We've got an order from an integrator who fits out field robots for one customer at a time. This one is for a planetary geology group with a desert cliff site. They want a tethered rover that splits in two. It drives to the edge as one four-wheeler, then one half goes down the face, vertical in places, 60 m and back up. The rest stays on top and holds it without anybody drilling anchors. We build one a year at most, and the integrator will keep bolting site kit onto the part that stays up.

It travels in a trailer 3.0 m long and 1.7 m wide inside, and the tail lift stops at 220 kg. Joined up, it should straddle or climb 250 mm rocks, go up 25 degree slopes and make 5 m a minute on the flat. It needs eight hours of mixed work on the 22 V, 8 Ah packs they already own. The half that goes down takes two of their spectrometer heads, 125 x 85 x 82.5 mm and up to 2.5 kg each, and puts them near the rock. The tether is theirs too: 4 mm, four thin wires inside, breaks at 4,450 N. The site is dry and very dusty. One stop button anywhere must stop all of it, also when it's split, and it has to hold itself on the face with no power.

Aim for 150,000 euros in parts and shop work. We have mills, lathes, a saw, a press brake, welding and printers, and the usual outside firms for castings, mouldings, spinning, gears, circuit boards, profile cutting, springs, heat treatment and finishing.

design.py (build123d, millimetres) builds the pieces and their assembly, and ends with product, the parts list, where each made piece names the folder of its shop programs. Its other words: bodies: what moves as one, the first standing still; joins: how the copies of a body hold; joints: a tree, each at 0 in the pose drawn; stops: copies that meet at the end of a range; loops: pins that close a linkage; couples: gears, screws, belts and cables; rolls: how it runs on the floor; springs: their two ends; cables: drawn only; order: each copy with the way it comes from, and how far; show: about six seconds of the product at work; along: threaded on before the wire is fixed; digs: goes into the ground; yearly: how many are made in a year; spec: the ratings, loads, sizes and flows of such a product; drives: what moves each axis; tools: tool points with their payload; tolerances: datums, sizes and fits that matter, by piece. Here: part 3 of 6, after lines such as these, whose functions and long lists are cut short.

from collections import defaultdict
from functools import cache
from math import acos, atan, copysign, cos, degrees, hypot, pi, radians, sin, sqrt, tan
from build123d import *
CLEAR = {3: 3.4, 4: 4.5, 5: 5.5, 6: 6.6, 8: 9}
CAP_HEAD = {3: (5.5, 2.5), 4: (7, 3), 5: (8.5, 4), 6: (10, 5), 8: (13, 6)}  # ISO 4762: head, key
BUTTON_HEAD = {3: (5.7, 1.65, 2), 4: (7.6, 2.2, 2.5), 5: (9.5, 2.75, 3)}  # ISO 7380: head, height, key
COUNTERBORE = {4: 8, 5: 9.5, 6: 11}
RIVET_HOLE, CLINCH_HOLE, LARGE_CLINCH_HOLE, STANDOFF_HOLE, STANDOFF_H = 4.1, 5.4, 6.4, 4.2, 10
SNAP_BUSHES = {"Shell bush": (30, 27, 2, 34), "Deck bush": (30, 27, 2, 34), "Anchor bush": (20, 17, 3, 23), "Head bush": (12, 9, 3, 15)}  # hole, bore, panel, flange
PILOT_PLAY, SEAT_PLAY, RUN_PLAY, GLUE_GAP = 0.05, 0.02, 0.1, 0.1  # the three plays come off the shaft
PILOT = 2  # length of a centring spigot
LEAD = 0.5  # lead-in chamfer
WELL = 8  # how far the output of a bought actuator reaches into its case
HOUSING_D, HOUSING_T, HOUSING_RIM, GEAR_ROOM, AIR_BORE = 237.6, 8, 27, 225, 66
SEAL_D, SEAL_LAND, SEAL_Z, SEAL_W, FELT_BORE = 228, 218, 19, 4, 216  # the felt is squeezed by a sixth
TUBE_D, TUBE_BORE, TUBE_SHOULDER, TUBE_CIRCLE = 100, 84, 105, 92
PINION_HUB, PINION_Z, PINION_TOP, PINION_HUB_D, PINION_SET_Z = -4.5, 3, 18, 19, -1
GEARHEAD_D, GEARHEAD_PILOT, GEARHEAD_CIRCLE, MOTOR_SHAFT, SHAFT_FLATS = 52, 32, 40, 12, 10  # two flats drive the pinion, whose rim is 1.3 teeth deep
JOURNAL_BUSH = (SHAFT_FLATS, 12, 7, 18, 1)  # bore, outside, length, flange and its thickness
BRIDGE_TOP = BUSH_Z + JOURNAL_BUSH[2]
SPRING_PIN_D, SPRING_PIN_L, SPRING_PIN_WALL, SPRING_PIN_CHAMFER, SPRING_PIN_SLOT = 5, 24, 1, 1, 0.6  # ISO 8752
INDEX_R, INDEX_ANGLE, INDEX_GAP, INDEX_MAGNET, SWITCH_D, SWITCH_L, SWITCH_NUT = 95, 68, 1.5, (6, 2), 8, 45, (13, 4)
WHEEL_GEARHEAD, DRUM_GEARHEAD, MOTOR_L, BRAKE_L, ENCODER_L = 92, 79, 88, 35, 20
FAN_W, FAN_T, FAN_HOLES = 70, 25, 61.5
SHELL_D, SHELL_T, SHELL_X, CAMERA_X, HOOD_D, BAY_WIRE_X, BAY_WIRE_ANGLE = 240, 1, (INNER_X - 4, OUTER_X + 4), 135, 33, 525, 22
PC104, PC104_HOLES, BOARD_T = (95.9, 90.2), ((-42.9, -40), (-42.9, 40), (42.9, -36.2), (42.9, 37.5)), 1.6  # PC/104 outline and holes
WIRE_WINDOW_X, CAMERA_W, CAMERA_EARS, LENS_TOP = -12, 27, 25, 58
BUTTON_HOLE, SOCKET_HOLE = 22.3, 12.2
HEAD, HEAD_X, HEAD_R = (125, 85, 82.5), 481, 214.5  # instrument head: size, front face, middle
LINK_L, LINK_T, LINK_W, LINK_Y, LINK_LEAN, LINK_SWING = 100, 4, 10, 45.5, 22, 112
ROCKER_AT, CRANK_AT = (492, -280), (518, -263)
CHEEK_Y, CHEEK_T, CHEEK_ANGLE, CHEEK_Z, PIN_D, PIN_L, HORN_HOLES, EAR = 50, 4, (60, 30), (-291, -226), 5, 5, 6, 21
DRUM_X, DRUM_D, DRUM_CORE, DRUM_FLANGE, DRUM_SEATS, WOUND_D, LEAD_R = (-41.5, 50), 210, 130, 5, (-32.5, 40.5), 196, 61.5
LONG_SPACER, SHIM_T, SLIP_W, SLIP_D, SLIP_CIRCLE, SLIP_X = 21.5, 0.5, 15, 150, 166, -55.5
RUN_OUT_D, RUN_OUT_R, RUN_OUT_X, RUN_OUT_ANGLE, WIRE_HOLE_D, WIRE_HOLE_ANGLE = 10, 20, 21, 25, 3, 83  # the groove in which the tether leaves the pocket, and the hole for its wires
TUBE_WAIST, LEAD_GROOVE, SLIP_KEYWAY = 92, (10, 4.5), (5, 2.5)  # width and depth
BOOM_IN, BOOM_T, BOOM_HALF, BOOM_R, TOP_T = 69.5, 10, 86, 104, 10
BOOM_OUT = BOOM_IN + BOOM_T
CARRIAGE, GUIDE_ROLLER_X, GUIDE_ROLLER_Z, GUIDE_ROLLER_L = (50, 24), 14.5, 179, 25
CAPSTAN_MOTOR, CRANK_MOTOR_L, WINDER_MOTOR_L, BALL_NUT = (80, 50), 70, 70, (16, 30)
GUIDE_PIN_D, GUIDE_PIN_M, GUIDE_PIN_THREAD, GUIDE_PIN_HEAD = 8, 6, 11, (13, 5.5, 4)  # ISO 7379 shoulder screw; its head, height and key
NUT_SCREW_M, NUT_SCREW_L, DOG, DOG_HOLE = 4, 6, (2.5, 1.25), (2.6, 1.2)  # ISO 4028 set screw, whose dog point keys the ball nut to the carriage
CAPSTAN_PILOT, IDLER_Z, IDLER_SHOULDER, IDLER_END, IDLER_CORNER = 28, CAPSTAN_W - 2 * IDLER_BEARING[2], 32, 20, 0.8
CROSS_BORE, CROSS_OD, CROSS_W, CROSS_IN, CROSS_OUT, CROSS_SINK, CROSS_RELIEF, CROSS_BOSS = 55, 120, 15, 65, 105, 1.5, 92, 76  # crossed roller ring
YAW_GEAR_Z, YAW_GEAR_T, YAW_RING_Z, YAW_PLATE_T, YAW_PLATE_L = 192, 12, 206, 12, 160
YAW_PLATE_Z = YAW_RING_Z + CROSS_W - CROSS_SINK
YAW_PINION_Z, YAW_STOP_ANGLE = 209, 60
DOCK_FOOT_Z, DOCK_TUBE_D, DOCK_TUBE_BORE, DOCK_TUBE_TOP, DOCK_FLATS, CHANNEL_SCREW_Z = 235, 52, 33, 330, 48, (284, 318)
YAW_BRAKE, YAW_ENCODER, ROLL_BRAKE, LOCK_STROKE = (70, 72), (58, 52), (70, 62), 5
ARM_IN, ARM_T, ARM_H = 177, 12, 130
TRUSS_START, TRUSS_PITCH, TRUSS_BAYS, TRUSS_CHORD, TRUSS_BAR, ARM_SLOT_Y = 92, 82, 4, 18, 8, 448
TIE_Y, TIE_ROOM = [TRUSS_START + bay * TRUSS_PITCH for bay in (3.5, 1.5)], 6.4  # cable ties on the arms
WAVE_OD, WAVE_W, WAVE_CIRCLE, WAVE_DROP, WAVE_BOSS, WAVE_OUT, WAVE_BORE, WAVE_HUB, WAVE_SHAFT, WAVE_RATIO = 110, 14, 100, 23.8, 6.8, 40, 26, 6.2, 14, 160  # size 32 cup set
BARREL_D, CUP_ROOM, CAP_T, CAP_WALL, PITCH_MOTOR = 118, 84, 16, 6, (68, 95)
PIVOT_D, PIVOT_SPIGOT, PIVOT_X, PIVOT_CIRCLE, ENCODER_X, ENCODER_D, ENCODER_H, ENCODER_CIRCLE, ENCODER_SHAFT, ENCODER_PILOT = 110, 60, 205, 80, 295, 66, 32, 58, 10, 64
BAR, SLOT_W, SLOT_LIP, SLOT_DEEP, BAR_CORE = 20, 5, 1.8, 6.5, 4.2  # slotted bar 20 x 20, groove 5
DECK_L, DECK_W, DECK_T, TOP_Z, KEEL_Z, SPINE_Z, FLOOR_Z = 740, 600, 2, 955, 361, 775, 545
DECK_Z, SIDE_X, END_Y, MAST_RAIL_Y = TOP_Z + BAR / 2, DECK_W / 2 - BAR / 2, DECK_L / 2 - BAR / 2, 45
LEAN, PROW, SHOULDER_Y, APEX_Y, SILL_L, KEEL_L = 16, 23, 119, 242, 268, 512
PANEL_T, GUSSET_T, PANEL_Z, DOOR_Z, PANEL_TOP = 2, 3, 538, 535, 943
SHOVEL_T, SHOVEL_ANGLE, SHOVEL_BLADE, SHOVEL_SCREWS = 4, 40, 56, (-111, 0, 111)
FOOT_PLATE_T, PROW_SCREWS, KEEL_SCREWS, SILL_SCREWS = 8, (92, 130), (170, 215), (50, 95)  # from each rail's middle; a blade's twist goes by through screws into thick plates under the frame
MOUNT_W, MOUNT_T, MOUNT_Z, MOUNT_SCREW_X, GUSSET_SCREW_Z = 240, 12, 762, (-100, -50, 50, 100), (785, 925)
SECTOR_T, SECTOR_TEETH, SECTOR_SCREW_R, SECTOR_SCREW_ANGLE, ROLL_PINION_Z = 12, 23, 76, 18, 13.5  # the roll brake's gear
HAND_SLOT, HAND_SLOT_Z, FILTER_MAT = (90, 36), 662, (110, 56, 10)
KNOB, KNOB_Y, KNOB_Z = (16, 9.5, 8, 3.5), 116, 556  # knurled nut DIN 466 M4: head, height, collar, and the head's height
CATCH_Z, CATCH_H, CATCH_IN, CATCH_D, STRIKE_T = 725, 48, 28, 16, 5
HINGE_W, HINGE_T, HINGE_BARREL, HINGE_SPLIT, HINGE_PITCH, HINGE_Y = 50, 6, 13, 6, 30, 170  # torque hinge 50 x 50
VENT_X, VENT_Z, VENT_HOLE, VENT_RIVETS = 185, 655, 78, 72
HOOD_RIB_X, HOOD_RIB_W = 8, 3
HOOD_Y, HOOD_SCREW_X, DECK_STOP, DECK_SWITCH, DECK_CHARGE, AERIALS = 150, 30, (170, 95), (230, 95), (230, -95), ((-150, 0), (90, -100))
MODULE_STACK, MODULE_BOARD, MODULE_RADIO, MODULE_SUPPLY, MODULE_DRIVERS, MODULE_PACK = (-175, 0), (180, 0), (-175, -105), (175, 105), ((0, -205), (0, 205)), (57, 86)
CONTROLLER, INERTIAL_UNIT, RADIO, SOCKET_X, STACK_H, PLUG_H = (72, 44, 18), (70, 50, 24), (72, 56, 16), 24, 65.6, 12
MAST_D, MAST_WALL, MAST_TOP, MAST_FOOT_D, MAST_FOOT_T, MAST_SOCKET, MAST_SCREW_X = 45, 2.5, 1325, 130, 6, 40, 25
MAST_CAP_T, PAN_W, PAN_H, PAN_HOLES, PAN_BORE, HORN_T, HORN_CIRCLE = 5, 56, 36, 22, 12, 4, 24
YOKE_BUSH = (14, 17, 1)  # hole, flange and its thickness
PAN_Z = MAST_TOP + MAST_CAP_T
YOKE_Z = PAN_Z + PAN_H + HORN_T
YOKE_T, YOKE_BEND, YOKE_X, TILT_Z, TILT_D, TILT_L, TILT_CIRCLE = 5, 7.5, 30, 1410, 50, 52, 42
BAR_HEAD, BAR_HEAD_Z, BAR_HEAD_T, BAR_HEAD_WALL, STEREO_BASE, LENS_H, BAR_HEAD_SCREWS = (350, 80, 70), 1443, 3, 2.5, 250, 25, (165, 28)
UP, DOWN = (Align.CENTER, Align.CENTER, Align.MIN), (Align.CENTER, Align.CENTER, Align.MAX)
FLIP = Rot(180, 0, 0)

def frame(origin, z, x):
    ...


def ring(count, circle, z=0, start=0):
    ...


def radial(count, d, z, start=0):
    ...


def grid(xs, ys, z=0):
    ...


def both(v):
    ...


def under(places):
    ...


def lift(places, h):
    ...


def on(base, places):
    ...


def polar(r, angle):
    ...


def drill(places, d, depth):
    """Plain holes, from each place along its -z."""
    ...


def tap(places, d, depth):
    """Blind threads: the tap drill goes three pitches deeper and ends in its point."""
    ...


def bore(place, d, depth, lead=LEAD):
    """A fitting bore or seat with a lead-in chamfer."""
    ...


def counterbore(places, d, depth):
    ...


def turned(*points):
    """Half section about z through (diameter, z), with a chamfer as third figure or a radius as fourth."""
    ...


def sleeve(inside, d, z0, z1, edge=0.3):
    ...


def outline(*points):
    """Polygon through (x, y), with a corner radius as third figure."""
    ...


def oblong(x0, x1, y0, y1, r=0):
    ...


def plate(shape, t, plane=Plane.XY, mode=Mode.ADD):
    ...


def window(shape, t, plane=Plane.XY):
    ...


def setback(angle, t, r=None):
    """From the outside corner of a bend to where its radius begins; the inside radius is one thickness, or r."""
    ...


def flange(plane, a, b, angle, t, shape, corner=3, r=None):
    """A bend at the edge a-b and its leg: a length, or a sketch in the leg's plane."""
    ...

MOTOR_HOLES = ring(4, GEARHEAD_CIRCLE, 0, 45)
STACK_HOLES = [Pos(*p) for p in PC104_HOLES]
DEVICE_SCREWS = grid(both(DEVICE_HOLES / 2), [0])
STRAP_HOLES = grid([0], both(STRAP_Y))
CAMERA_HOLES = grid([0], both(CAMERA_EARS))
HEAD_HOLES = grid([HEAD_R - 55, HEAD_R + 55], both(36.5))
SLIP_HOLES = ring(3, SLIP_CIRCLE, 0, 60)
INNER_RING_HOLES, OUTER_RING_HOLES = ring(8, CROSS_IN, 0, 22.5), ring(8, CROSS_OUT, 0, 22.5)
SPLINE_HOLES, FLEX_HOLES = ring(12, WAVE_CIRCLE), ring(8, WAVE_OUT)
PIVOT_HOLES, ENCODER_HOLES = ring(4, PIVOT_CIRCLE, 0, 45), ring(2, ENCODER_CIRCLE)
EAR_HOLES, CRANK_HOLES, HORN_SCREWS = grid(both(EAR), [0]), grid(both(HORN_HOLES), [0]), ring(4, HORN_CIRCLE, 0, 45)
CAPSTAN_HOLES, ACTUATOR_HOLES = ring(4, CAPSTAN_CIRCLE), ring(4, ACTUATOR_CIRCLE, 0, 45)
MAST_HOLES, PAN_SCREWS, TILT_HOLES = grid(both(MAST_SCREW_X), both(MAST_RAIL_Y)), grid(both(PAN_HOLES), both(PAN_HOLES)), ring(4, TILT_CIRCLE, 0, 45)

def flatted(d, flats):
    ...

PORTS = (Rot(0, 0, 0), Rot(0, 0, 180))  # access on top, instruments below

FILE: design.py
def make_encoder_tube():
    spigot, hollow = ENCODER_PILOT - PILOT_PLAY, ENCODER_D - 6
    with BuildPart() as tube:
        revolve(turned((hollow, PIVOT_X - PILOT), (spigot, PIVOT_X - PILOT, LEAD), (spigot, PIVOT_X), (92, PIVOT_X, LEAD), (92, PIVOT_X + 4, LEAD), (ENCODER_D, PIVOT_X + 4), (ENCODER_D, ENCODER_X, LEAD),
                       (46, ENCODER_X, LEAD), (46, ENCODER_X - 10), (hollow, ENCODER_X - 10)), Axis.Z)
        drill(lift(PIVOT_HOLES, PIVOT_X + 4), CLEAR[5], 4)
        tap(lift(ENCODER_HOLES, ENCODER_X), 3, 6)
    return tube.part


# ================================================================ centre module, in the rover's own axes; pieces at +x, +y are drawn
POST_WAY, POST_OUT = Vector(0, sin(radians(LEAN)), cos(radians(LEAN))), Vector(0, cos(radians(LEAN)), -sin(radians(LEAN)))
PROW_WAY = Vector(cos(radians(PROW)), -sin(radians(PROW)), 0)
SHOULDER_L, APEX_L = (TOP_Z - KEEL_Z - BAR) / cos(radians(LEAN)), (SPINE_Z - KEEL_Z - BAR) / cos(radians(LEAN))
PROW_L, CROSS_L = (SIDE_X - BAR) / cos(radians(PROW)), DECK_W - 2 * BAR
TOP_RAIL_HOLES = both(END_Y) + both(MAST_RAIL_Y)


def post_at(foot, z):
    return foot + (z - KEEL_Z) * tan(radians(LEAN))


def bar_outline():
    h, w, lip = BAR / 2, SLOT_W / 2, BAR / 2 - SLOT_LIP
    side = [(h, -h), (h, -w), (lip, -w), (lip, -6), (h - 2.9, -6), (h - SLOT_DEEP, -2.4), (h - SLOT_DEEP, 2.4), (h - 2.9, 6), (lip, 6), (lip, w), (h, w)]
    return [p for k in range(4) for p in [((x, y), (-y, x), (-x, -y), (y, -x))[k] for x, y in side]]


def bar_holes(side, places):
    """Counterbored holes across a bar, their heads toward that side."""
    return [frame(Vector(side) * BAR / 2 + Vector(0, 0, z), side, (0, 0, 1)) for z in places]


def pairs(places):
    return [s * z for z in places for s in (-1, 1)]


PROW_BOLTS = bar_holes((1, 0, 0), SHOVEL_SCREWS)
RAIL_HOLES = {"Top rail": bar_holes((1, 0, 0), TOP_RAIL_HOLES), "Keel rail": bar_holes((0, -1, 0), pairs(KEEL_SCREWS)), "Sill rail": bar_holes((0, -1, 0), pairs(SILL_SCREWS)),
              "Prow rail": bar_holes((0, -1, 0), pairs(PROW_SCREWS)) + PROW_BOLTS, "Left prow rail": bar_holes((0, 1, 0), pairs(PROW_SCREWS)) + PROW_BOLTS}


def slotted_bar(length, mitre=0, cross_holes=(), tapped=False):
    """Along z about its middle; mitred ends are parallel, and rise toward +x."""
    with BuildSketch() as section:
        Polygon(*bar_outline(), align=None)
        Circle(BAR_CORE / 2, mode=Mode.SUBTRACT)
    with BuildPart() as bar:
        extrude(section.sketch, amount=length / 2 + BAR, both=True)
        for s, keep in ((1, Keep.BOTTOM), (-1, Keep.TOP)):
            split(bisect_by=Plane(origin=(0, 0, s * length / 2), z_dir=(-sin(radians(mitre)), 0, cos(radians(mitre)))), keep=keep)
        if cross_holes:
            drill(cross_holes, CLEAR[5], BAR)
            drill(cross_holes, COUNTERBORE[5], SLOT_DEEP)
        if tapped:
            drill([Pos(0, 0, length / 2), Pos(0, 0, -length / 2) * FLIP], 5, 15)
    return bar.part


def make_top_rail():
    return slotted_bar(DECK_L, cross_holes=RAIL_HOLES["Top rail"])


def make_cross_rail():
    return slotted_bar(CROSS_L, tapped=True)


def make_spine_rail():
    return slotted_bar(DECK_L, tapped=True)


def make_keel_rail():
    return slotted_bar(KEEL_L, cross_holes=RAIL_HOLES["Keel rail"])


def make_sill_rail():
    return slotted_bar(SILL_L, cross_holes=RAIL_HOLES["Sill rail"])


def make_prow_rail():
    return slotted_bar(PROW_L, PROW, RAIL_HOLES["Prow rail"])


def make_left_prow_rail():
    return slotted_bar(PROW_L, PROW, RAIL_HOLES["Left prow rail"])


def make_shoulder_post():
    return slotted_bar(SHOULDER_L, LEAN)


def make_apex_post():
    return slotted_bar(APEX_L, LEAN)


def prow_at(x):
    return (x, APEX_Y - x * tan(radians(PROW)))


GUSSETS = {  # screw holes (y, z) of each upright joining plate
    "Sill gusset": [(SHOULDER_Y - 50, KEEL_Z), (SHOULDER_Y - 5, KEEL_Z), (post_at(SHOULDER_Y, KEEL_Z + 54), KEEL_Z + 54)],
    "Eaves gusset": [(300, TOP_Z), (340, TOP_Z), (post_at(SHOULDER_Y, 905), 905)],
    "Keel gusset": [(APEX_Y - 88, KEEL_Z), (APEX_Y - 53, KEEL_Z), (post_at(APEX_Y, KEEL_Z + 49), KEEL_Z + 49)],
    "Spine gusset": [(290, SPINE_Z), (335, SPINE_Z), (post_at(APEX_Y, 735), 735)],
}
PROW_INNER, PROW_OUTER = [[prow_at(SIDE_X / 2 + s * along * PROW_WAY.X) for along in PROW_SCREWS] for s in (-1, 1)]
FOOT_PLATES = {  # tapped holes (x, y) of each plate under the frame: those that give its outline, and those inside
    "Corner plate": ([(SIDE_X, y) for y in SILL_SCREWS] + PROW_OUTER[::-1], []),
    "Prow plate": ([(0, KEEL_SCREWS[0]), *PROW_INNER, *[(-x, y) for x, y in PROW_INNER[::-1]]], [(0, KEEL_SCREWS[1])]),
}


def gusset(name):
    with BuildSketch() as shape:
        Polygon(*GUSSETS[name], align=None)
        offset(amount=9.5)
        with Locations(*GUSSETS[name]):
            Circle(CLEAR[5] / 2, mode=Mode.SUBTRACT)
    with BuildPart() as part:
        plate(shape.sketch, GUSSET_T)
    return part.part


def foot_plate(name):
    corners, inside = FOOT_PLATES[name]
    with BuildSketch() as shape:
        Polygon(*corners, align=None)
        offset(amount=9.5)
    with BuildPart() as part:
        plate(shape.sketch, FOOT_PLATE_T)
        drill([Pos(*p, FOOT_PLATE_T) for p in corners + inside], 5, FOOT_PLATE_T)
    return part.part


def make_sill_gusset():
    return gusset("Sill gusset")


def make_eaves_gusset():
    return gusset("Eaves gusset")


def make_keel_gusset():
    return gusset("Keel gusset")


def make_spine_gusset():
    return gusset("Spine gusset")


def make_corner_plate():
    return foot_plate("Corner plate")


def make_prow_plate():
    return foot_plate("Prow plate")


def make_anchor_plate():
    """x runs along the prow rail, y up, z away from it."""
    half, low = PROW_L / 2 - 8, -BAR / 2 - 3
    with BuildPart() as shovel:
        plate(oblong(-half, half, low, BAR / 2), SHOVEL_T)
        flange(Plane.XY, (-half, low), (half, low), SHOVEL_ANGLE, SHOVEL_T, outline((-half, 0), (half, 0), (half + 12, SHOVEL_BLADE, 4), (-half - 12, SHOVEL_BLADE, 4)))
        drill(grid(SHOVEL_SCREWS, [0], SHOVEL_T), CLEAR[5], SHOVEL_T)
    return shovel.part


DECK_HOLES = grid(both(SIDE_X), (-300, -110, 110, 300), DECK_Z + DECK_T) + grid(both(170), both(END_Y), DECK_Z + DECK_T)
HOOD_HOLES = grid(both(HOOD_SCREW_X), [HOOD_Y], DECK_Z + DECK_T)
ENDS = (Rot(0, 0, 0), Rot(0, 0, 180))


def make_deck():
    top = DECK_Z + DECK_T
    with BuildPart() as deck:
        plate(oblong(-DECK_W / 2, DECK_W / 2, -DECK_L / 2, DECK_L / 2, 4), DECK_T, Plane.XY.offset(DECK_Z))
        drill(DECK_HOLES + lift(MAST_HOLES, top), CLEAR[5], DECK_T)
        drill([Pos(0, 0, top)], 50, DECK_T)
        drill(grid([0], both(HOOD_Y), top), SNAP_BUSHES["Deck bush"][0], DECK_T)
        drill([e * h for e in ENDS for h in HOOD_HOLES], CLINCH_HOLE, DECK_T)
        drill([Pos(*p, top) for p in (DECK_STOP, DECK_SWITCH)], BUTTON_HOLE, DECK_T)
        drill([Pos(*DECK_CHARGE, top)], SOCKET_HOLE, DECK_T)
        drill([Pos(*p, top) for p in AERIALS], CLEAR[6], DECK_T)
    return deck.part


def make_cable_hood():
    """Leads the tether and the dock's harness into the deck."""
    foot, across = DECK_Z + DECK_T, Plane.YZ
    with BuildPart() as hood:
        extrude(across * outline((HOOD_Y - 42, foot), (HOOD_Y + 40, foot), (HOOD_Y + 40, foot + 20, 4), (HOOD_Y - 22, foot + 34, 8)), amount=23, both=True)
        for x in both(HOOD_RIB_X):
            extrude(across.offset(x) * outline((HOOD_Y - 14, foot + 31), (HOOD_Y + 34, foot + 20), (HOOD_Y + 34, foot + 24, 1), (HOOD_Y - 14, foot + 35, 1)), amount=HOOD_RIB_W / 2, both=True)
        plate(oblong(-HOOD_SCREW_X - 8, HOOD_SCREW_X + 8, HOOD_Y - 14, HOOD_Y + 14, 6), 3, Plane.XY.offset(foot))
        extrude(across * outline((HOOD_Y - 36, foot), (HOOD_Y + 41, foot), (HOOD_Y + 41, foot + 16.5), (HOOD_Y - 20, foot + 30.5, 6)), amount=20, both=True, mode=Mode.SUBTRACT)
        drill(lift(HOOD_HOLES, 3), CLEAR[4], 3)
    return hood.part


# The facet panels run between shoulder and apex posts, with a flange on each.
SHOULDER = Vector(0, SHOULDER_Y, KEEL_Z)
APEX_OFF = (APEX_Y - SHOULDER_Y) * cos(radians(LEAN))
FACET_A, FACET_B = (SIDE_X - 13, BAR / 2), (BAR / 2, APEX_OFF - 14)  # its corners: x, and how far out from the shoulder post
FACET_ANGLE = degrees(atan((FACET_B[1] - FACET_A[1]) / (FACET_A[0] - FACET_B[0])))
FACET_WAY = Vector(-cos(radians(FACET_ANGLE)), 0, 0) + POST_OUT * sin(radians(FACET_ANGLE))
FACET = Plane(origin=SHOULDER + Vector(FACET_A[0], 0, 0) + POST_OUT * FACET_A[1], x_dir=FACET_WAY, z_dir=FACET_WAY.cross(POST_WAY))


def facet_at(x, z):
    """The point of the facet's own plane that lies at this x and height."""
    s = (FACET_A[0] - x) / cos(radians(FACET_ANGLE))
    return (s, (z - (FACET.origin + FACET_WAY * s).Z) / POST_WAY.Z)


def facet_reach(x):
    """Height at which the facet comes up to the mounting plate."""
    return PANEL_TOP - (FACET.from_local_coords(facet_at(x, PANEL_TOP)).Y - DECK_L / 2 + 3) / tan(radians(LEAN))


FACET_SCREWS = ([frame(Vector(SIDE_X, post_at(SHOULDER_Y, z), z) + POST_OUT * (BAR / 2 + PANEL_T), POST_OUT, (1, 0, 0)) for z in (580, 740, 900)]
                + [frame((BAR / 2 + PANEL_T, post_at(APEX_Y, z), z), (1, 0, 0), POST_WAY) for z in (590, 675)])
VENT = Location(FACET) * Pos(*facet_at(VENT_X, VENT_Z), PANEL_T)
VENT_HOLES = grid(both(VENT_RIVETS / 2), both(VENT_RIVETS / 2))
KNEE_X = MOUNT_W / 2
KNEE_RIVETS = [Location(FACET) * Pos(*facet_at(KNEE_X + 16, z), 2 * PANEL_T) for z in (790, 905)]


def make_right_facet():
    x0, x1 = FACET_A[0] - setback(FACET_ANGLE, PANEL_T) * cos(radians(FACET_ANGLE)), FACET_B[0] + setback(90 - FACET_ANGLE, PANEL_T) * cos(radians(FACET_ANGLE))
    notch, tab, shoulder = BAR / 2 + GUSSET_T + 5, 700, 95
    low, high, foot, head = facet_at(x0, PANEL_Z), facet_at(x0, PANEL_TOP), facet_at(x1, PANEL_Z + 5), facet_at(x1, tab)
    with BuildPart() as facet:
        plate(outline(low, foot, head, facet_at(notch, tab + 6), facet_at(notch, facet_reach(notch)), facet_at(shoulder, min(facet_reach(shoulder), PANEL_TOP - 4)), facet_at(shoulder + 5, PANEL_TOP), high), PANEL_T, FACET)
        flange(FACET, high, low, FACET_ANGLE, PANEL_T, 21)
        flange(FACET, foot, head, 90 - FACET_ANGLE, PANEL_T, 21)
        drill(FACET_SCREWS, CLEAR[5], PANEL_T)
        drill([VENT], VENT_HOLE, PANEL_T)
        drill(on(VENT, VENT_HOLES), CLINCH_HOLE, PANEL_T)
        drill(KNEE_RIVETS, RIVET_HOLE, 2 * PANEL_T)
    return facet.part


def make_left_facet():
    with BuildPart() as facet:
        add(mirror(make_right_facet(), Plane.YZ, mode=Mode.PRIVATE))
    return facet.part


KNEE_SCREWS = [frame((KNEE_X + PANEL_T, DECK_L / 2 + MOUNT_T / 2, z), (1, 0, 0), (0, 1, 0)) for z in GUSSET_SCREW_Z]

def make_right_knee():
    """Gusset between the dock's mounting plate and the facet."""
    side, angle = Plane.YZ.offset(KNEE_X), 90 + FACET_ANGLE
    corner = lambda z: FACET.from_local_coords((*facet_at(KNEE_X - PANEL_T * sin(radians(FACET_ANGLE)), z), PANEL_T)) + POST_OUT * setback(180 - angle, PANEL_T)
    top, bottom = [(p.Y, p.Z) for p in (corner(PANEL_TOP - 8), corner(MOUNT_Z + 8))]
    with BuildPart() as knee:
        plate(outline(top, bottom, (DECK_L / 2 + MOUNT_T, bottom[1], 3), (DECK_L / 2 + MOUNT_T, top[1], 3)), PANEL_T, side)
        flange(side, top, bottom, 180 - angle, PANEL_T, 24)
        drill(KNEE_SCREWS, CLEAR[4], PANEL_T)
        drill(KNEE_RIVETS, RIVET_HOLE, PANEL_T)
    return knee.part


def make_left_knee():
    with BuildPart() as knee:
        add(mirror(make_right_knee(), Plane.YZ, mode=Mode.PRIVATE))
    return knee.part


DOOR_X = DECK_W / 2 - PANEL_T
HINGES = [frame((DECK_W / 2, y, TOP_Z - HINGE_PITCH / 2), (1, 0, 0), (0, 0, -1)) for y in both(HINGE_Y)]  # x runs down the door
FIXED_LEAF_HOLES, DOOR_LEAF_HOLES = [grid([x], both(HINGE_PITCH / 2)) for x in both(HINGE_PITCH / 2)]
DOOR_HOLES = [hinge * hole for hinge in HINGES for hole in DOOR_LEAF_HOLES]
FLOOR_TABS = [frame((SIDE_X - BAR / 2 - PANEL_T, s * post_at(SHOULDER_Y, FLOOR_Z - 14), FLOOR_Z - 14), (-1, 0, 0), (0, 1, 0)) for s in (1, -1)]
FLOOR_NOSE = frame(Vector(0, post_at(APEX_Y, FLOOR_Z + 16), FLOOR_Z + 16) - POST_OUT * (BAR / 2 + PANEL_T), -POST_OUT, (1, 0, 0))
FLOOR = Pos(0, 0, FLOOR_Z + PANEL_T)
CATCH_X, CATCH_Y = SIDE_X - BAR / 2, post_at(SHOULDER_Y, CATCH_Z) - CATCH_IN
CATCH_HOLES = [Pos(post_at(SHOULDER_Y, CATCH_Z + up), CATCH_Z + up, GUSSET_T) for up in both(CATCH_H / 2 - 10)]
STRIKES = [frame((DECK_W / 2, y, CATCH_Z), (1, 0, 0), (0, 1, 0)) for y in both(CATCH_Y)]
KNOBS = [frame((DECK_W / 2, y, KNOB_Z), (1, 0, 0), (0, 1, 0)) for y in both(KNOB_Y)]
MODULE_PACKS = [FLOOR * place * Rot(0, 0, 90) for place in grid(*map(both, MODULE_PACK))]


def make_door():
    half = lambda z: post_at(SHOULDER_Y, z) - BAR / 2 / cos(radians(LEAN)) - 1.5
    side = Plane.YZ.offset(DOOR_X)
    with BuildSketch() as shape:
        add(outline((-half(DOOR_Z), DOOR_Z, 3), (half(DOOR_Z), DOOR_Z, 3), (half(PANEL_TOP), PANEL_TOP, 3), (-half(PANEL_TOP), PANEL_TOP, 3)))
        with Locations((0, HAND_SLOT_Z)):
            SlotOverall(*HAND_SLOT, mode=Mode.SUBTRACT)
    with BuildPart() as door:
        plate(shape.sketch, PANEL_T, side)
        drill(DOOR_HOLES, LARGE_CLINCH_HOLE, PANEL_T)
        drill(STRIKES + KNOBS, CLEAR[4], PANEL_T)
    return door.part


def make_catch_plate():
    """Behind a shoulder post, it holds a magnet out into the doorway; x runs along the rover and y up."""
    low, high = CATCH_Z - CATCH_H / 2, CATCH_Z + CATCH_H / 2
    with BuildPart() as catch:
        plate(outline((CATCH_Y - 14, low, 8), (post_at(SHOULDER_Y, low) + 9, low, 2), (post_at(SHOULDER_Y, high) + 9, high, 2), (CATCH_Y - 14, high, 8)), GUSSET_T)
        drill(CATCH_HOLES, CLEAR[5], GUSSET_T)
        drill([Pos(CATCH_Y, CATCH_Z, GUSSET_T)], 4, GUSSET_T)
    return catch.part


def make_floor():
    t, sheet = PANEL_T, Plane.XY.offset(FLOOR_Z)
    sill, post, tab, lip = DOOR_X - setback(90, t), SIDE_X - BAR / 2 - setback(90, t), post_at(SHOULDER_Y, FLOOR_Z - 14), 145
    nose = post_at(APEX_Y, FLOOR_Z) - BAR / 2 / cos(radians(LEAN)) - setback(90 - LEAN, t)
    rim = lambda x: (x, FACET.from_local_coords(facet_at(x, FLOOR_Z)).Y - 3)
    quarter = [(sill, lip), (post, lip), rim(post), rim(BAR / 2), (BAR / 2, nose)]
    half = quarter + [(-x, y) for x, y in quarter[::-1]]
    with BuildPart() as floor:
        plate(outline(*half, *[(-x, -y) for x, y in half]), t, sheet)
        for s in (1, -1):
            flange(sheet, (s * sill, -s * lip), (s * sill, s * lip), -90, t, 18)
            flange(sheet, (s * BAR / 2, s * nose), (-s * BAR / 2, s * nose), 90 - LEAN, t, 24)
            for y in both(tab):
                flange(sheet, (s * post, y - s * 10), (s * post, y + s * 10), -90, t, 21)
        for end in ENDS:
            drill(on(end, FLOOR_TABS + [FLOOR_NOSE]), CLEAR[5], t)
        drill(on(FLOOR * Pos(*MODULE_STACK), STACK_HOLES) + [FLOOR * Pos(*p) * h for p in (*MODULE_DRIVERS, MODULE_RADIO, MODULE_SUPPLY) for h in DEVICE_SCREWS], CLEAR[3], t)
        drill(on(FLOOR * Pos(*MODULE_BOARD), STACK_HOLES), STANDOFF_HOLE, t)
        drill([pack * h for pack in MODULE_PACKS for h in STRAP_HOLES], CLINCH_HOLE, t)
    return floor.part


# ================================================================ mast and camera head
MAST_Z = DECK_Z + DECK_T


def make_mast_foot():
    top, seat = MAST_Z + MAST_FOOT_T + MAST_SOCKET, MAST_Z + MAST_FOOT_T
    with BuildPart() as foot:
        revolve(turned((38, MAST_Z), (MAST_FOOT_D, MAST_Z), (MAST_FOOT_D, seat, 1), (MAST_D + 9, seat), (MAST_D + 9, top, 2), (MAST_D + GLUE_GAP, top, LEAD), (MAST_D + GLUE_GAP, seat), (38, seat)), Axis.Z)
        drill(lift(MAST_HOLES, seat), CLEAR[5], MAST_FOOT_T)
    return foot.part


def make_mast_tube():
    with BuildPart() as tube:
        revolve(sleeve(MAST_D - 2 * MAST_WALL, MAST_D, MAST_Z + MAST_FOOT_T, MAST_TOP, LEAD), Axis.Z)
    return tube.part


def make_mast_cap():
    plug = MAST_D - 2 * MAST_WALL - GLUE_GAP
    with BuildPart() as cap:
        revolve(turned((32, MAST_TOP - 30), (plug, MAST_TOP - 30, 1), (plug, MAST_TOP), (76, MAST_TOP, LEAD), (76, PAN_Z, LEAD), (32, PAN_Z)), Axis.Z)
        drill(lift(PAN_SCREWS, PAN_Z), CLEAR[4], MAST_CAP_T)
    return cap.part


TILT_AT = frame((YOKE_X + YOKE_T, 0, TILT_Z), (-1, 0, 0), (0, 1, 0))  # face of the tilt actuator
HORN_X = YOKE_X - 5


def make_pan_yoke():
    base, edge, half = Plane.XY.offset(YOKE_Z), YOKE_X + YOKE_T - setback(90, YOKE_T, YOKE_BEND), TILT_D / 2 + 1
    rise = TILT_Z - YOKE_Z - setback(90, YOKE_T, YOKE_BEND) + half
    with BuildPart() as yoke:
        plate(outline((edge, -half), (edge, half), (-22, half, 18), (-22, -half, 18)), YOKE_T, base)
        flange(base, (edge, -half), (edge, half), 90, YOKE_T, rise, 18, YOKE_BEND)
        drill(lift(HORN_SCREWS, YOKE_Z + YOKE_T) + on(TILT_AT, lift(TILT_HOLES, YOKE_T)), CLEAR[3], YOKE_T)
        drill([TILT_AT * FLIP], 33, YOKE_T)
        drill([Pos(0, 0, YOKE_Z + YOKE_T)], YOKE_BUSH[0], YOKE_T)
    return yoke.part


HEAD_SHELL_SCREWS = under(grid(both(BAR_HEAD_SCREWS[0]), both(BAR_HEAD_SCREWS[1]), BAR_HEAD_Z - BAR_HEAD_T))
STEREO_SCREWS = under(grid([0], both(10), -BAR_HEAD_T))
STEREO_AT = grid(both(STEREO_BASE / 2), [15], BAR_HEAD_Z)
CRADLE_SCREWS = under(grid((-18, 2), both(20), BAR_HEAD_Z - BAR_HEAD_T - YOKE_T))
HEAD_WIRE = Pos(-50, 20, BAR_HEAD_Z)


def make_tilt_cradle():
    top, edge, half = Plane.XY.offset(BAR_HEAD_Z - BAR_HEAD_T - YOKE_T), HORN_X - setback(90, YOKE_T, YOKE_BEND), 26
    with BuildPart() as cradle:
        plate(outline((edge, -half), (edge, half), (-24, half, 5), (-24, -half, 5)), YOKE_T, top)
        drop = BAR_HEAD_Z - BAR_HEAD_T - setback(90, YOKE_T, YOKE_BEND) - TILT_Z + 17
        flange(top, (edge, -half), (edge, half), -90, YOKE_T, outline((-half, 0), (half, 0), (14, drop, 14), (-14, drop, 14)), r=YOKE_BEND)
        drill(on(TILT_AT, lift(HORN_SCREWS, YOKE_X + 2 * YOKE_T - HORN_X)) + CRADLE_SCREWS, CLEAR[3], YOKE_T)
    return cradle.part


def make_head_plate():
    length, depth, _ = BAR_HEAD
    with BuildPart() as part:
        plate(oblong(-length / 2, length / 2, -depth / 2, depth / 2, 8), BAR_HEAD_T, Plane.XY.offset(BAR_HEAD_Z - BAR_HEAD_T))
        drill(HEAD_SHELL_SCREWS, 4, BAR_HEAD_T)  # wide, for the printed shell's scatter
        drill([p * h for p in STEREO_AT for h in STEREO_SCREWS], CLEAR[3], BAR_HEAD_T)
        drill(lift(CRADLE_SCREWS, -YOKE_T), 3, BAR_HEAD_T)
        drill([HEAD_WIRE], SNAP_BUSHES["Head bush"][0], BAR_HEAD_T)
    return part.part


def make_head_shell():
    (length, depth, height), wall = BAR_HEAD, BAR_HEAD_WALL
    section = lambda w: Plane.YZ * outline((w - depth / 2, BAR_HEAD_Z), (depth / 2 - w, BAR_HEAD_Z), (depth / 2 - w, BAR_HEAD_Z + height - w, 36 - w), (w - depth / 2, BAR_HEAD_Z + height - w, 22 - w))
    with BuildPart() as shell:
        extrude(section(0), amount=length / 2, both=True)
        fillet([e for e in shell.edges() if abs(e.center().X) > length / 2 - 0.1 and e.center().Z > BAR_HEAD_Z + 0.1], 8)
        with BuildPart(mode=Mode.SUBTRACT) as room:
            extrude(section(wall), amount=length / 2 - wall, both=True)
            fillet([e for e in room.edges() if abs(e.center().X) > length / 2 - wall - 0.1 and e.center().Z > BAR_HEAD_Z + 0.1], 8 - wall)
        for x in both(BAR_HEAD_SCREWS[0]):
            for s in (1, -1):
                plate(oblong(x - 5, x + 5, *sorted((s * (BAR_HEAD_SCREWS[1] - 5), s * (depth / 2 - 1.5))), 1), 14, Plane.XY.offset(BAR_HEAD_Z))
        drill(lift(HEAD_SHELL_SCREWS, -BAR_HEAD_T), 4, 7)
        drill([frame((x, -depth / 2, BAR_HEAD_Z + LENS_H), (0, -1, 0), (1, 0, 0)) for x in both(STEREO_BASE / 2)], 32, wall)
    return shell.part


# ================================================================ bought parts, to their sizes
def solid_of(section):
    with BuildPart() as part:
        revolve(section, Axis.Z)
    return part.part


def key_socket(z, key, depth):
    with BuildSketch(Plane.XY.offset(z)) as hexagon:
        RegularPolygon(key / 2, 6, major_radius=False)
    extrude(hexagon.sketch, amount=-depth, mode=Mode.SUBTRACT)


def make_cap_screw(d, length):
    head, key = CAP_HEAD[d]
    with BuildPart() as screw:
        revolve(turned((0, -length), (d, -length, 0.1 * d), (d, 0), (head, 0), (head, d), (0, d)), Axis.Z)
        key_socket(d, key, 0.55 * d)
    return screw.part


def make_button_screw(d, length):
    head, high, key = BUTTON_HEAD[d]
    with BuildPart() as screw:
        revolve(turned((0, -length), (d, -length, 0.1 * d), (d, 0), (head, 0), (head, 0.2 * high), (0.8 * head, 0.65 * high), (1.25 * key, high), (0, high)), Axis.Z)
        key_socket(high, key, 0.6 * high)
    return screw.part


def make_countersunk_screw(d, length):
    with BuildPart() as screw:
        revolve(turned((0, -length), (d, -length, 0.1 * d), (d, -0.62 * d), (2.24 * d, 0), (0, 0)), Axis.Z)
        key_socket(0, 0.6 * d, 0.45 * d)
    return screw.part


def make_set_screw(d, length):
    with BuildPart() as screw:
        Cylinder(d / 2, length, align=DOWN)
        key_socket(0, d / 2, 0.4 * length)
    return screw.part


def make_shoulder_screw(length, thread):
    with BuildPart() as screw:
        revolve(turned((0, -length - thread), (4, -length - thread, 0.3), (4, -length), (PIN_D - 0.03, -length), (PIN_D - 0.03, 0), (9, 0), (9, 4), (0, 4)), Axis.Z)
        key_socket(4, 2.5, 2)
    return screw.part


def make_guide_pin():
    head, high, key = GUIDE_PIN_HEAD
    d, foot = GUIDE_PIN_D - 0.03, -GUIDE_ROLLER_L
    with BuildPart() as screw:
        revolve(turned((0, foot - GUIDE_PIN_THREAD), (GUIDE_PIN_M, foot - GUIDE_PIN_THREAD, 0.5), (GUIDE_PIN_M, foot), (d, foot), (d, 0), (head, 0), (head, high), (0, high)), Axis.Z)
        key_socket(high, key, 0.6 * high)
    return screw.part


def make_nut_screw():
    d, root = NUT_SCREW_M, DOG[1] - NUT_SCREW_L
    with BuildPart() as screw:
        revolve(turned((0, -NUT_SCREW_L), (DOG[0], -NUT_SCREW_L), (DOG[0], root), (d, root, 0.1 * d), (d, 0), (0, 0)), Axis.Z)
        key_socket(0, d / 2, 0.4 * NUT_SCREW_L)
    return screw.part


def make_winder_nut():
    with BuildPart() as nut:
        revolve(sleeve(8.1, BALL_NUT[0], *both(BALL_NUT[1] / 2), 0), Axis.Z)
        drill(radial(1, BALL_NUT[0], 0, 180), *DOG_HOLE)
    return nut.part


def make_nut(d, flats, high):
    with BuildPart() as nut:
        with BuildSketch():
            RegularPolygon(flats / 2, 6, major_radius=False)
            Circle(d / 2, mode=Mode.SUBTRACT)
        extrude(amount=high)
    return nut.part


def make_ring(inside, d, z0, z1):
    return solid_of(turned((inside, z0), (d, z0), (d, z1), (inside, z1)))


def make_drive_seal():  # drawn as it sits, with its lip and spring squeezed
    return solid_of(sleeve(SEAL_LAND, SEAL_D, SEAL_Z, SEAL_Z + SEAL_W, 0.4))


def make_dowel(d, length):
    return solid_of(turned((0, 0), (d, 0, 0.1 * d), (d, length, 0.1 * d), (0, length)))


def make_spring_pin_pin():
    with BuildPart() as pin:
        with Locations((0, 0, -SPRING_PIN_L / 2)):
            Cylinder(SPRING_PIN_D / 2, SPRING_PIN_L)
            chamfer(pin.edges().filter_by(GeomType.CIRCLE), SPRING_PIN_CHAMFER, 0.5 * SPRING_PIN_WALL)
            Cylinder(SPRING_PIN_D / 2 - SPRING_PIN_WALL, SPRING_PIN_L, mode=Mode.SUBTRACT)
        with Locations((0, -SPRING_PIN_D / 2, -SPRING_PIN_L / 2)):
            Box(SPRING_PIN_SLOT, SPRING_PIN_D, SPRING_PIN_L, mode=Mode.SUBTRACT)
    return pin.part


def make_journal_bush():
    inside, d, length, collar, t = JOURNAL_BUSH
    return solid_of(turned((inside, 0), (collar, 0), (collar, t), (d, t), (d, length, 0.3), (inside, length)))


def make_rivet(grip):
    return solid_of(turned((0, 2.4), (4.4, 1.7), (7, 0), (4, 0), (4, -grip), (7, -grip), (4.4, -grip - 1.7), (0, -grip - 2.4)))


def make_clinch_nut(d, hole, body):
    return solid_of(turned((d, -0.9), (hole, -0.9), (hole, 0), (body, 0), (body, 2), (d, 2)))


def make_snap_bush(name):
    hole, inside, t, d = SNAP_BUSHES[name]
    with BuildPart() as bush:
        revolve(turned((inside, 1.5), (inside, -t - 4), (hole - 1, -t - 4), (hole + 1, -t - 0.1), (hole - RUN_PLAY, -t - 0.1), (hole - RUN_PLAY, 0), (d, 0), (d, 1.5)), Axis.Z)
        with PolarLocations(hole / 2, 4):
            Box(8, 2, t + 4, align=DOWN, mode=Mode.SUBTRACT)
    return bush.part


def make_yoke_bush():
    d, collar, t = YOKE_BUSH
    return solid_of(turned((PAN_BORE, 0.5 - YOKE_T), (d, 0.5 - YOKE_T, 0.3), (d, 0), (collar, 0), (collar, t), (PAN_BORE, t, 0.5)))


def make_cable_tie():
    """Drawn closed round the top chord of a fork arm, with the cables that lie on it."""
    loop, t = lambda w: outline((-w, -w, w), (ARM_T + w, -w, w), (ARM_T + w, TRUSS_CHORD + TIE_ROOM + w, 3 + w), (-w, TRUSS_CHORD + TIE_ROOM + w, 3 + w)), 1.2
    with BuildPart() as tie:
        plate(loop(t), 3.6, Plane.XY.offset(-1.8))
        plate(oblong(-4.6, 0, 6, 12.4), 6.2, Plane.XY.offset(-3.1))
        window(loop(0), 3.6, Plane.XY.offset(-1.8))
    return tie.part


def make_slot_nut():
    with BuildPart() as nut:
        plate(outline((-4, 0), (-4, -2.4), (-2.7, -3.7), (2.7, -3.7), (4, -2.4), (4, 0), (2.4, 0), (2.4, 0.8), (-2.4, 0.8), (-2.4, 0)), 11.5, Plane.YZ.offset(-4))
        with Locations((5.9, 0, -3.7)):
            Cylinder(1, SLOT_DEEP - SLOT_LIP - 3.7, align=DOWN)
        drill([Pos(0, 0, 1)], 5, 5)
    return nut.part


def make_race(inside, d, width, edge=0.3):
    return solid_of(sleeve(inside, d, 0, width, edge))


def race_section(inside, d, width, outer):
    """One ring of a bearing that takes thrust both ways; the rolling row is a ridge on the inner ring."""
    track, ridge = (inside + d) / 2 + (0.1 if outer else 0), 0.25 * width
    seat, edge = d if outer else inside, 0.04 * width
    return turned((seat, 0, edge), (track, 0), (track, width / 2 - ridge), (track + 2 * ridge, width / 2), (track, width / 2 + ridge), (track, width), (seat, width, edge))


def make_thin_race(inside, d, width, outer):
    return solid_of(race_section(inside, d, width, outer))


def make_cross_outer():
    with BuildPart() as race:
        revolve(race_section(CROSS_BORE - 5, CROSS_OD, CROSS_W, True), Axis.Z)
        counterbore(lift(OUTER_RING_HOLES, CROSS_W), 5, CROSS_W)
    return race.part


def make_cross_inner(hole):
    with BuildPart() as race:
        revolve(race_section(CROSS_BORE, CROSS_OD - 5, CROSS_W, False), Axis.Z)
        drill(lift(INNER_RING_HOLES, CROSS_W), hole, CROSS_W)
    return race.part


def flanged_case(*steps):
    """A case behind the gearhead's standard face: 32 pilot, four M5 on 40; steps are (diameter, length)."""
    z, side = 0, []
    for d, length in steps:
        side += [(d, z, 0.8), (d, z - length, 0.8)]
        z -= length
    with BuildPart() as case:
        revolve(turned((0, -10), (18.1, -10), (18.1, 3), (GEARHEAD_PILOT - PILOT_PLAY, 3, LEAD), (GEARHEAD_PILOT - PILOT_PLAY, 0), *side, (0, z)), Axis.Z)
        drill(MOTOR_HOLES, 5, 12)
    return case.part


def make_flanged_case(d, length):
    return flanged_case((GEARHEAD_D, 12), (d, length - 12))


def make_motor_case(gearhead):
    return flanged_case((GEARHEAD_D, gearhead), (40, MOTOR_L), (32, BRAKE_L), (38, ENCODER_L))


def make_pitch_shaft():
    shoulder, d, end = CAP_T - WAVE_HUB, WAVE_SHAFT - SEAT_PLAY, PITCH_SHAFT_L
    with BuildPart() as shaft:
        revolve(turned((0, -10), (18, -10), (18, shoulder), (d, shoulder), (d, end, LEAD), (0, end)), Axis.Z)
        plate(oblong(0, WAVE_SHAFT / 2 + 2.1, -2.49, 2.49), 15, Plane.XY.offset(end - 16.5))
        drill([Pos(0, 0, end)], 5, 13)
    return shaft.part


YAW_SHOULDER = YAW_PLATE_Z + YAW_PLATE_T - YAW_PINION_Z + PINION_HUB
SHAFT_SHOULDER = {"Wheel motor shaft": PINION_HUB + HOUSING_T, "Drum motor shaft": PINION_HUB + HOUSING_T, "Yaw brake shaft": YAW_SHOULDER, "Yaw encoder shaft": YAW_SHOULDER,
                  "Roll brake shaft": PINION_HUB + ROLL_PINION_Z}
PITCH_SHAFT_L = CAP_T + WAVE_W - 0.2


def make_pinion_shaft(kind, journal=True):
    """As ordered with the unit: two flats for the pinion and, where a bridge carries it, a journal beyond."""
    shoulder, length, play = SHAFT_SHOULDER[kind], PINION_TOP - PINION_HUB, 2 * SEAT_PLAY
    with BuildPart() as shaft:
        revolve(turned((0, -10), (18, -10), (18, shoulder), (0, shoulder)), Axis.Z)
        plate(flatted(MOTOR_SHAFT - SEAT_PLAY, SHAFT_FLATS - SEAT_PLAY), length, Plane.XY.offset(shoulder))
        if journal:
            end = shoulder + BRIDGE_TOP - PINION_HUB
            revolve(turned((0, shoulder + length), (SHAFT_FLATS - play, shoulder + length), (SHAFT_FLATS - play, end, LEAD), (0, end)), Axis.Z)
    return shaft.part


def make_circular_spline():
    with BuildPart() as spline:
        revolve(sleeve(81.4, WAVE_OD - SEAT_PLAY, 0, WAVE_W, 1), Axis.Z)
        drill(lift(SPLINE_HOLES, WAVE_W), CLEAR[5], WAVE_W)
    return spline.part


def make_flexspline():
    low = -WAVE_DROP
    with BuildPart() as cup:
        revolve(turned((WAVE_BORE, low, LEAD), (52, low), (52, low + 0.5), (79.7, low + 0.5, 3.4), (79.7, -1), (80.7, 0), (80.7, WAVE_W), (77.8, WAVE_W), (77.8, low + 1.5, 2.9), (52, low + 1.5),
                       (52, low + WAVE_BOSS), (WAVE_BORE, low + WAVE_BOSS)), Axis.Z)
        drill(lift(FLEX_HOLES, low + WAVE_BOSS), CLEAR[8], WAVE_BOSS)
    return cup.part


def make_wave_generator():
    top = WAVE_W + WAVE_HUB
    with BuildPart() as plug:
        revolve(turned((WAVE_SHAFT, 0), (77.2, 0), (77.2, WAVE_W - 0.3), (31.4, WAVE_W - 0.3), (31.4, top), (WAVE_SHAFT, top)), Axis.Z)
        window(oblong(0, WAVE_SHAFT / 2 + 2.3, -2.5, 2.5), top)
    return plug.part


def make_encoder_body():
    with BuildPart() as body:
        revolve(turned((16.2, 0), (ENCODER_D, 0), (ENCODER_D, 3), (50, 3), (50, ENCODER_H, 2), (16.2, ENCODER_H)), Axis.Z)
        drill(lift(ENCODER_HOLES, 3), CLEAR[3], 3)
    return body.part


ENCODER_SET = radial(1, 18, ENCODER_H + 4)[0]


def make_encoder_hub():
    with BuildPart() as hub:
        revolve(turned((ENCODER_SHAFT, 0), (16, 0), (16, ENCODER_H + 0.5), (18, ENCODER_H + 0.5), (18, ENCODER_H + 7.5), (ENCODER_SHAFT, ENCODER_H + 7.5)), Axis.Z)
        drill([ENCODER_SET], 3, 6)
    return hub.part


def make_eared_case(length):
    """A 32 mm gear motor behind z = 0, with two ears."""
    with BuildPart() as case:
        revolve(turned((0, -WELL), (19.1, -WELL), (19.1, 0), (32, 0), (32, -length, 1), (0, -length)), Axis.Z)
        for s in (1, -1):
            plate(oblong(*sorted((s * 14, s * (EAR + 4))), -6, 6, 3), 2, Plane.XY.offset(-2))
        drill(EAR_HOLES, CLEAR[3], 2)
    return case.part


def make_horn(d, proud, holes, hollow=0):
    with BuildPart() as horn:
        with Locations((0, 0, -WELL)):
            Cylinder(d / 2, WELL + proud, align=UP)
        drill(lift(holes, proud), 3, 10)
        if hollow:
            drill([Pos(0, 0, proud)], hollow, WELL + proud)
    return horn.part


def make_ball_screw():
    return solid_of(turned((0, -WELL), (18.9, -WELL), (18.9, 2), (8, 2), (8, BOOM_OUT + BOOM_IN), (6, BOOM_OUT + BOOM_IN), (6, BOOM_OUT + BOOM_IN + 8, LEAD), (0, BOOM_OUT + BOOM_IN + 8)))


def make_round_actuator(d, length, horn, holes, thread):
    """A servo actuator behind z = 0, with a well for its output flange and tapped holes for its mounting."""
    with BuildPart() as case:
        revolve(turned((0, -WELL), (horn + 0.2, -WELL), (horn + 0.2, 0), (d, 0, 1), (d, -length, 1), (0, -length)), Axis.Z)
        drill(holes, thread, 12)
    return case.part


CAPSTAN_MOUNT = under(lift(ACTUATOR_HOLES, -CAPSTAN_MOTOR[1]))


def make_capstan_flange():
    with BuildPart() as part:
        revolve(turned((0, -WELL), (54, -WELL), (54, 3), (CAPSTAN_PILOT - PILOT_PLAY, 3), (CAPSTAN_PILOT - PILOT_PLAY, 6, LEAD), (0, 6)), Axis.Z)
        drill(lift(CAPSTAN_HOLES, 3), 5, WELL + 3)
    return part.part


def make_pan_case():
    with BuildPart() as case:
        plate(oblong(-PAN_W / 2, PAN_W / 2, -PAN_W / 2, PAN_W / 2, 6), PAN_H)
        drill([Pos(0, 0, PAN_H)], 32.2, WELL)
        drill([Pos(0, 0, PAN_H)], PAN_BORE, PAN_H)
        drill(under(PAN_SCREWS), 4, 9)
    return case.part


def make_box(size, edge):
    with BuildPart() as box:
        Box(*size, align=UP)
        fillet(box.edges(), edge)
    return box.part


def make_device(size):
    """A boxed unit with a keyed socket near each end."""
    with BuildPart() as box:
        plate(oblong(-size[0] / 2, size[0] / 2, -size[1] / 2, size[1] / 2, 3), size[2])
        drill(under(DEVICE_SCREWS), 3, 5)
        for end in ENDS:
            window(end * Pos(SOCKET_X, 0) * outline((-5, -15), (5, -15), (5, 12), (2, 15), (-5, 15)), 2, Plane.XY.offset(size[2] - 2))
    return box.part


def make_wound_tether():
    return make_ring(DRUM_CORE, WOUND_D, DRUM_X[0] + DRUM_FLANGE, DRUM_X[1] - DRUM_FLANGE)


def make_board_stack():
    with BuildPart() as stack:
        with Locations(*STACK_HOLES):
            Cylinder(2.5, 60, align=UP)
        for z in (10, 26, 42, 58):
            plate(oblong(-PC104[0] / 2, PC104[0] / 2, -PC104[1] / 2, PC104[1] / 2), BOARD_T, Plane.XY.offset(z))
            plate(oblong(-20, 25, -25, 25), 6, Plane.XY.offset(z + BOARD_T))
        plate(oblong(-38, -28, -36, 36), 48, Plane.XY.offset(10))
        drill(under(STACK_HOLES), 3, 6)
    return stack.part


def make_fan():
    with BuildPart() as fan:
        plate(oblong(-FAN_W / 2, FAN_W / 2, -FAN_W / 2, FAN_W / 2, 4), FAN_T)
        drill([Pos(0, 0, FAN_T)], FAN_W - 4, FAN_T)
        Cylinder(15, FAN_T, align=UP)
        with PolarLocations(FAN_W / 4 + 6, 4, 45):
            Box(FAN_W / 2 - 8, 4, 3, align=UP)
        drill(ring(4, FAN_HOLES * sqrt(2), FAN_T, 45), CLEAR[4], FAN_T)
    return fan.part


def make_filter_fan():
    with BuildPart() as fan:
        plate(oblong(-45, 45, -45, 45, 8), 2)
        plate(oblong(-29, 29, -40, 40, 6), 9)
        Cylinder(VENT_HOLE / 2 - 0.5, 25, align=DOWN)
        with Locations(*grid([0], range(-30, 31, 10), 9)):
            Box(48, 5, 5, align=DOWN, mode=Mode.SUBTRACT)
        drill(lift(VENT_HOLES, 2), CLEAR[4], 2)
    return fan.part


def make_filter_mat():
    with BuildPart() as mat:
        Box(*FILTER_MAT, align=UP)
    return mat.part


def make_body_camera():
    with BuildPart() as camera:
        Box(CAMERA_W, CAMERA_W, 45, align=DOWN)
        Box(CAMERA_W, 2 * CAMERA_EARS + 12, 2, align=UP)
        Cylinder(16, LENS_TOP, align=UP)
        drill([Pos(0, 0, LENS_TOP)], 27, 5)
        drill(lift(CAMERA_HOLES, 2), CLEAR[4], 2)
    return camera.part


def make_lens_hood():
    return solid_of(turned((0, -4), (27, -4), (27, 0), (HOOD_D, 0), (HOOD_D, 10, 1), (HOOD_D - 6, 10), (HOOD_D - 10, 3), (0, 3)))


def make_stereo_camera():
    with BuildPart() as camera:
        Box(CAMERA_W, 30, LENS_H + CAMERA_W / 2, align=UP)
        with Locations(frame((0, -15, LENS_H), (0, -1, 0), (1, 0, 0))):
            Cylinder(14, 36, align=UP)
        drill(lift(STEREO_SCREWS, -BAR_HEAD_T), 3, 7)
    return camera.part


def moving_pin(pivot):
    return (pivot[0] + LINK_L * sin(radians(LINK_LEAN)), pivot[1] + LINK_L * cos(radians(LINK_LEAN)))


def across(point, y):
    """A place on a pin of the four-bar, +z looking away from the instrument."""
    return frame((point[0], y, point[1]), (0, 1 if y > 0 else -1, 0), (sin(radians(LINK_LEAN)), 0, cos(radians(LINK_LEAN))))


LINKS = (("crank", CRANK_AT, 1), ("rocker", ROCKER_AT, 1), ("idler", ROCKER_AT, -1))
HEAD_PINS = [across(moving_pin(pivot), side * (LINK_Y - 0.5)) for _, pivot, side in LINKS]
ALONG = frame((0, 0, 0), (1, 0, 0), (0, 0, 1))  # z along the axle, x up
HEAD_FRONT = on(ALONG * PORTS[1], under(lift(HEAD_HOLES, HEAD_X)))


def make_instrument():
    with BuildPart() as head:
        plate(oblong(HEAD_X, HEAD_X + HEAD[2], -HEAD[1] / 2, HEAD[1] / 2), HEAD[0], Plane.XY.offset(-HEAD_R - HEAD[0] / 2))
        with Locations(*HEAD_PINS):
            Cylinder(6, 5, align=DOWN)
        drill([Pos(HEAD_X + HEAD[2] / 2, 0, -HEAD_R - HEAD[0] / 2) * FLIP], 45, 6)
        drill(HEAD_PINS, 4, 8)
        drill(HEAD_FRONT, 3, 8)
    return head.part


def make_slip_ring_housing():
    with BuildPart() as housing:
        revolve(turned((111, 0), (SLIP_CIRCLE + 10, 0), (SLIP_CIRCLE + 10, 2), (SLIP_D, 2), (SLIP_D, SLIP_W - 2), (111, SLIP_W - 2)), Axis.Z)
        drill(lift(SLIP_HOLES, 2), CLEAR[3], 2)
        drill(under([Pos(*polar(LEAD_R, angle)) for angle in (0, -WIRE_HOLE_ANGLE)]), 8, 6)  # its leads leave from these wells
    return housing.part


def make_slip_ring_sleeve():
    width, deep = SLIP_KEYWAY[0] - RUN_PLAY, SLIP_KEYWAY[1] - 0.5
    with BuildPart() as part:
        revolve(sleeve(TUBE_D, 110.8, -1, SLIP_W - 1, 0), Axis.Z)
        plate(oblong(-TUBE_D / 2 - 1, deep - TUBE_D / 2, -width / 2, width / 2), SLIP_W - 6, Plane.XY.offset(2))
    return part.part


def make_barrel_switch():
    """Its sensing face lies on z = 0."""
    return solid_of(turned((0, 0), (SWITCH_D, 0, LEAD), (SWITCH_D, SWITCH_L, LEAD), (0, SWITCH_L)))


def make_magnet():
    d, t = INDEX_MAGNET
    return solid_of(turned((0, 0), (d, 0, 0.15), (d, t, 0.15), (0, t)))


def make_lock_body():
    return solid_of(turned((8.1, -7), (12, -7), (12, 0), (26, 0), (26, 50, 1), (0, 50), (0, 26), (8.1, 26)))


def make_lock_bolt():
    nose = -(DOCK_FLATS - 24.4) / 2
    return solid_of(turned((0, nose), (8, nose, 1), (8, 26 - LOCK_STROKE), (0, 26 - LOCK_STROKE)))


def make_stop_button():
    return solid_of(turned((0, -47), (21, -47), (21, -13), (22, -13), (22, 0), (29.5, 0), (29.5, 11), (18, 11), (18, 20), (40, 20), (40, 39, 7), (0, 39)))


def make_main_switch():
    return solid_of(turned((0, -34), (20, -34), (20, -13), (22, -13), (22, 0), (25, 0), (25, 2.5, 1), (0, 2.5)))


def make_panel_socket():
    """Its flange lies behind the panel, and its nut in front."""
    return solid_of(turned((0, -6.5), (12, -6.5), (12, -2), (15, -2), (15, 0), (12, 0), (12, 9.5), (9.6, 9.5), (9.6, 2), (0, 2)))


BAY_PLUG_H, BAY_PLUG_NOSE, BAY_PLUG_Z, BAY_PLUG_SEAT = 24, 18, 17, 2.5


def make_bay_plug():
    """An angled plug whose ring screws on to a panel socket; its lead leaves along x."""
    with BuildPart() as plug:
        revolve(turned((12, 0), (15, 0), (15, BAY_PLUG_H, 2), (0, BAY_PLUG_H), (0, 5), (12, 5)), Axis.Z)
        with Locations(frame((0, 0, BAY_PLUG_Z), (1, 0, 0), (0, 1, 0))):
            Cylinder(5, BAY_PLUG_NOSE, align=UP)
    return plug.part


def make_puck_aerial():
    return solid_of(turned((0, -10), (12, -10), (12, 0), (45, 0), (45, 10, 3), (0, 10)))


def make_aerial():
    return solid_of(turned((0, -9), (6, -9), (6, 0), (12, 0), (12, 20), (6, 30), (4, 110, 1), (0, 110)))


def make_door_magnet():
    high = DOOR_X - STRIKE_T - CATCH_X
    return solid_of(turned((0, -6), (4, -6, 0.4), (4, 0), (CATCH_D, 0), (CATCH_D, high, LEAD), (0, high)))


def make_door_knob():
    d, high, collar, head = KNOB
    return solid_of(turned((4, 0), (collar, 0), (collar, high - head), (d, high - head, 0.4), (d, high, 0.4), (4, high)))

def make_hinge_leaf(side):
    """Open flat on z = 0, with its pin along y; the fixed leaf lies at -x."""
    r, half = HINGE_BARREL / 2, HINGE_W / 2
    low, high = (-half, HINGE_SPLIT) if side < 0 else (HINGE_SPLIT + 0.2, half)
    with BuildPart() as leaf:
        plate(outline((side * (r + 0.3), -half), (side * half, -half, 3), (side * half, half, 3), (side * (r + 0.3), half)), HINGE_T)
        plate(oblong(*sorted((0, side * (r + 0.3))), low, high), HINGE_T)
        with Locations(frame((0, low, r), (0, 1, 0), (1, 0, 0))):
            Cylinder(r, high - low, align=UP)
        for hole in lift(FIXED_LEAF_HOLES if side < 0 else DOOR_LEAF_HOLES, HINGE_T):
            bore(hole, 5.3, HINGE_T, 2.95)
    return leaf.part


# ================================================================ putting it together
PLACES, BODIES = defaultdict(list), defaultdict(list)
JOINS, ORDER, JOINTS, COUPLES, DRIVES, LOOPS, STOPS, SPRING_ENDS, TOOLS, WHEELS = [], [], [], [], [], [], [], [], [], []
X, Y, Z, BACK, NEAR, BELOW = (1, 0, 0), (0, 1, 0), (0, 0, 1), (-1, 0, 0), (0, -1, 0), (0, 0, -1)
HERE = Location()


def spot(place, point=(0, 0, 0)):
    return [round(v, 10) + 0.0 for v in (place * Pos(*point)).position]


def heading(place, way=Z):
    return [round(v, 12) + 0.0 for v in ((place * Pos(*way)).position - place.position).normalized()]


def placed(name, piece):
    return [place * piece for place in PLACES[name]]


def fit(piece, body, place):
    PLACES[piece].append(place)
    BODIES[body].append(f"{piece}-{len(PLACES[piece])}")
    return BODIES[body][-1]


def join(copies, other, how):
    JOINS.extend([copy, other, how] for copy in copies)


def locked(kind):
    """Every screw that has no lock nut is set with medium thread lock."""
    return kind if kind.startswith("Rivet") or kind in ("Cap screw M8x65", "Cap screw M8x110") else kind + ", thread lock"
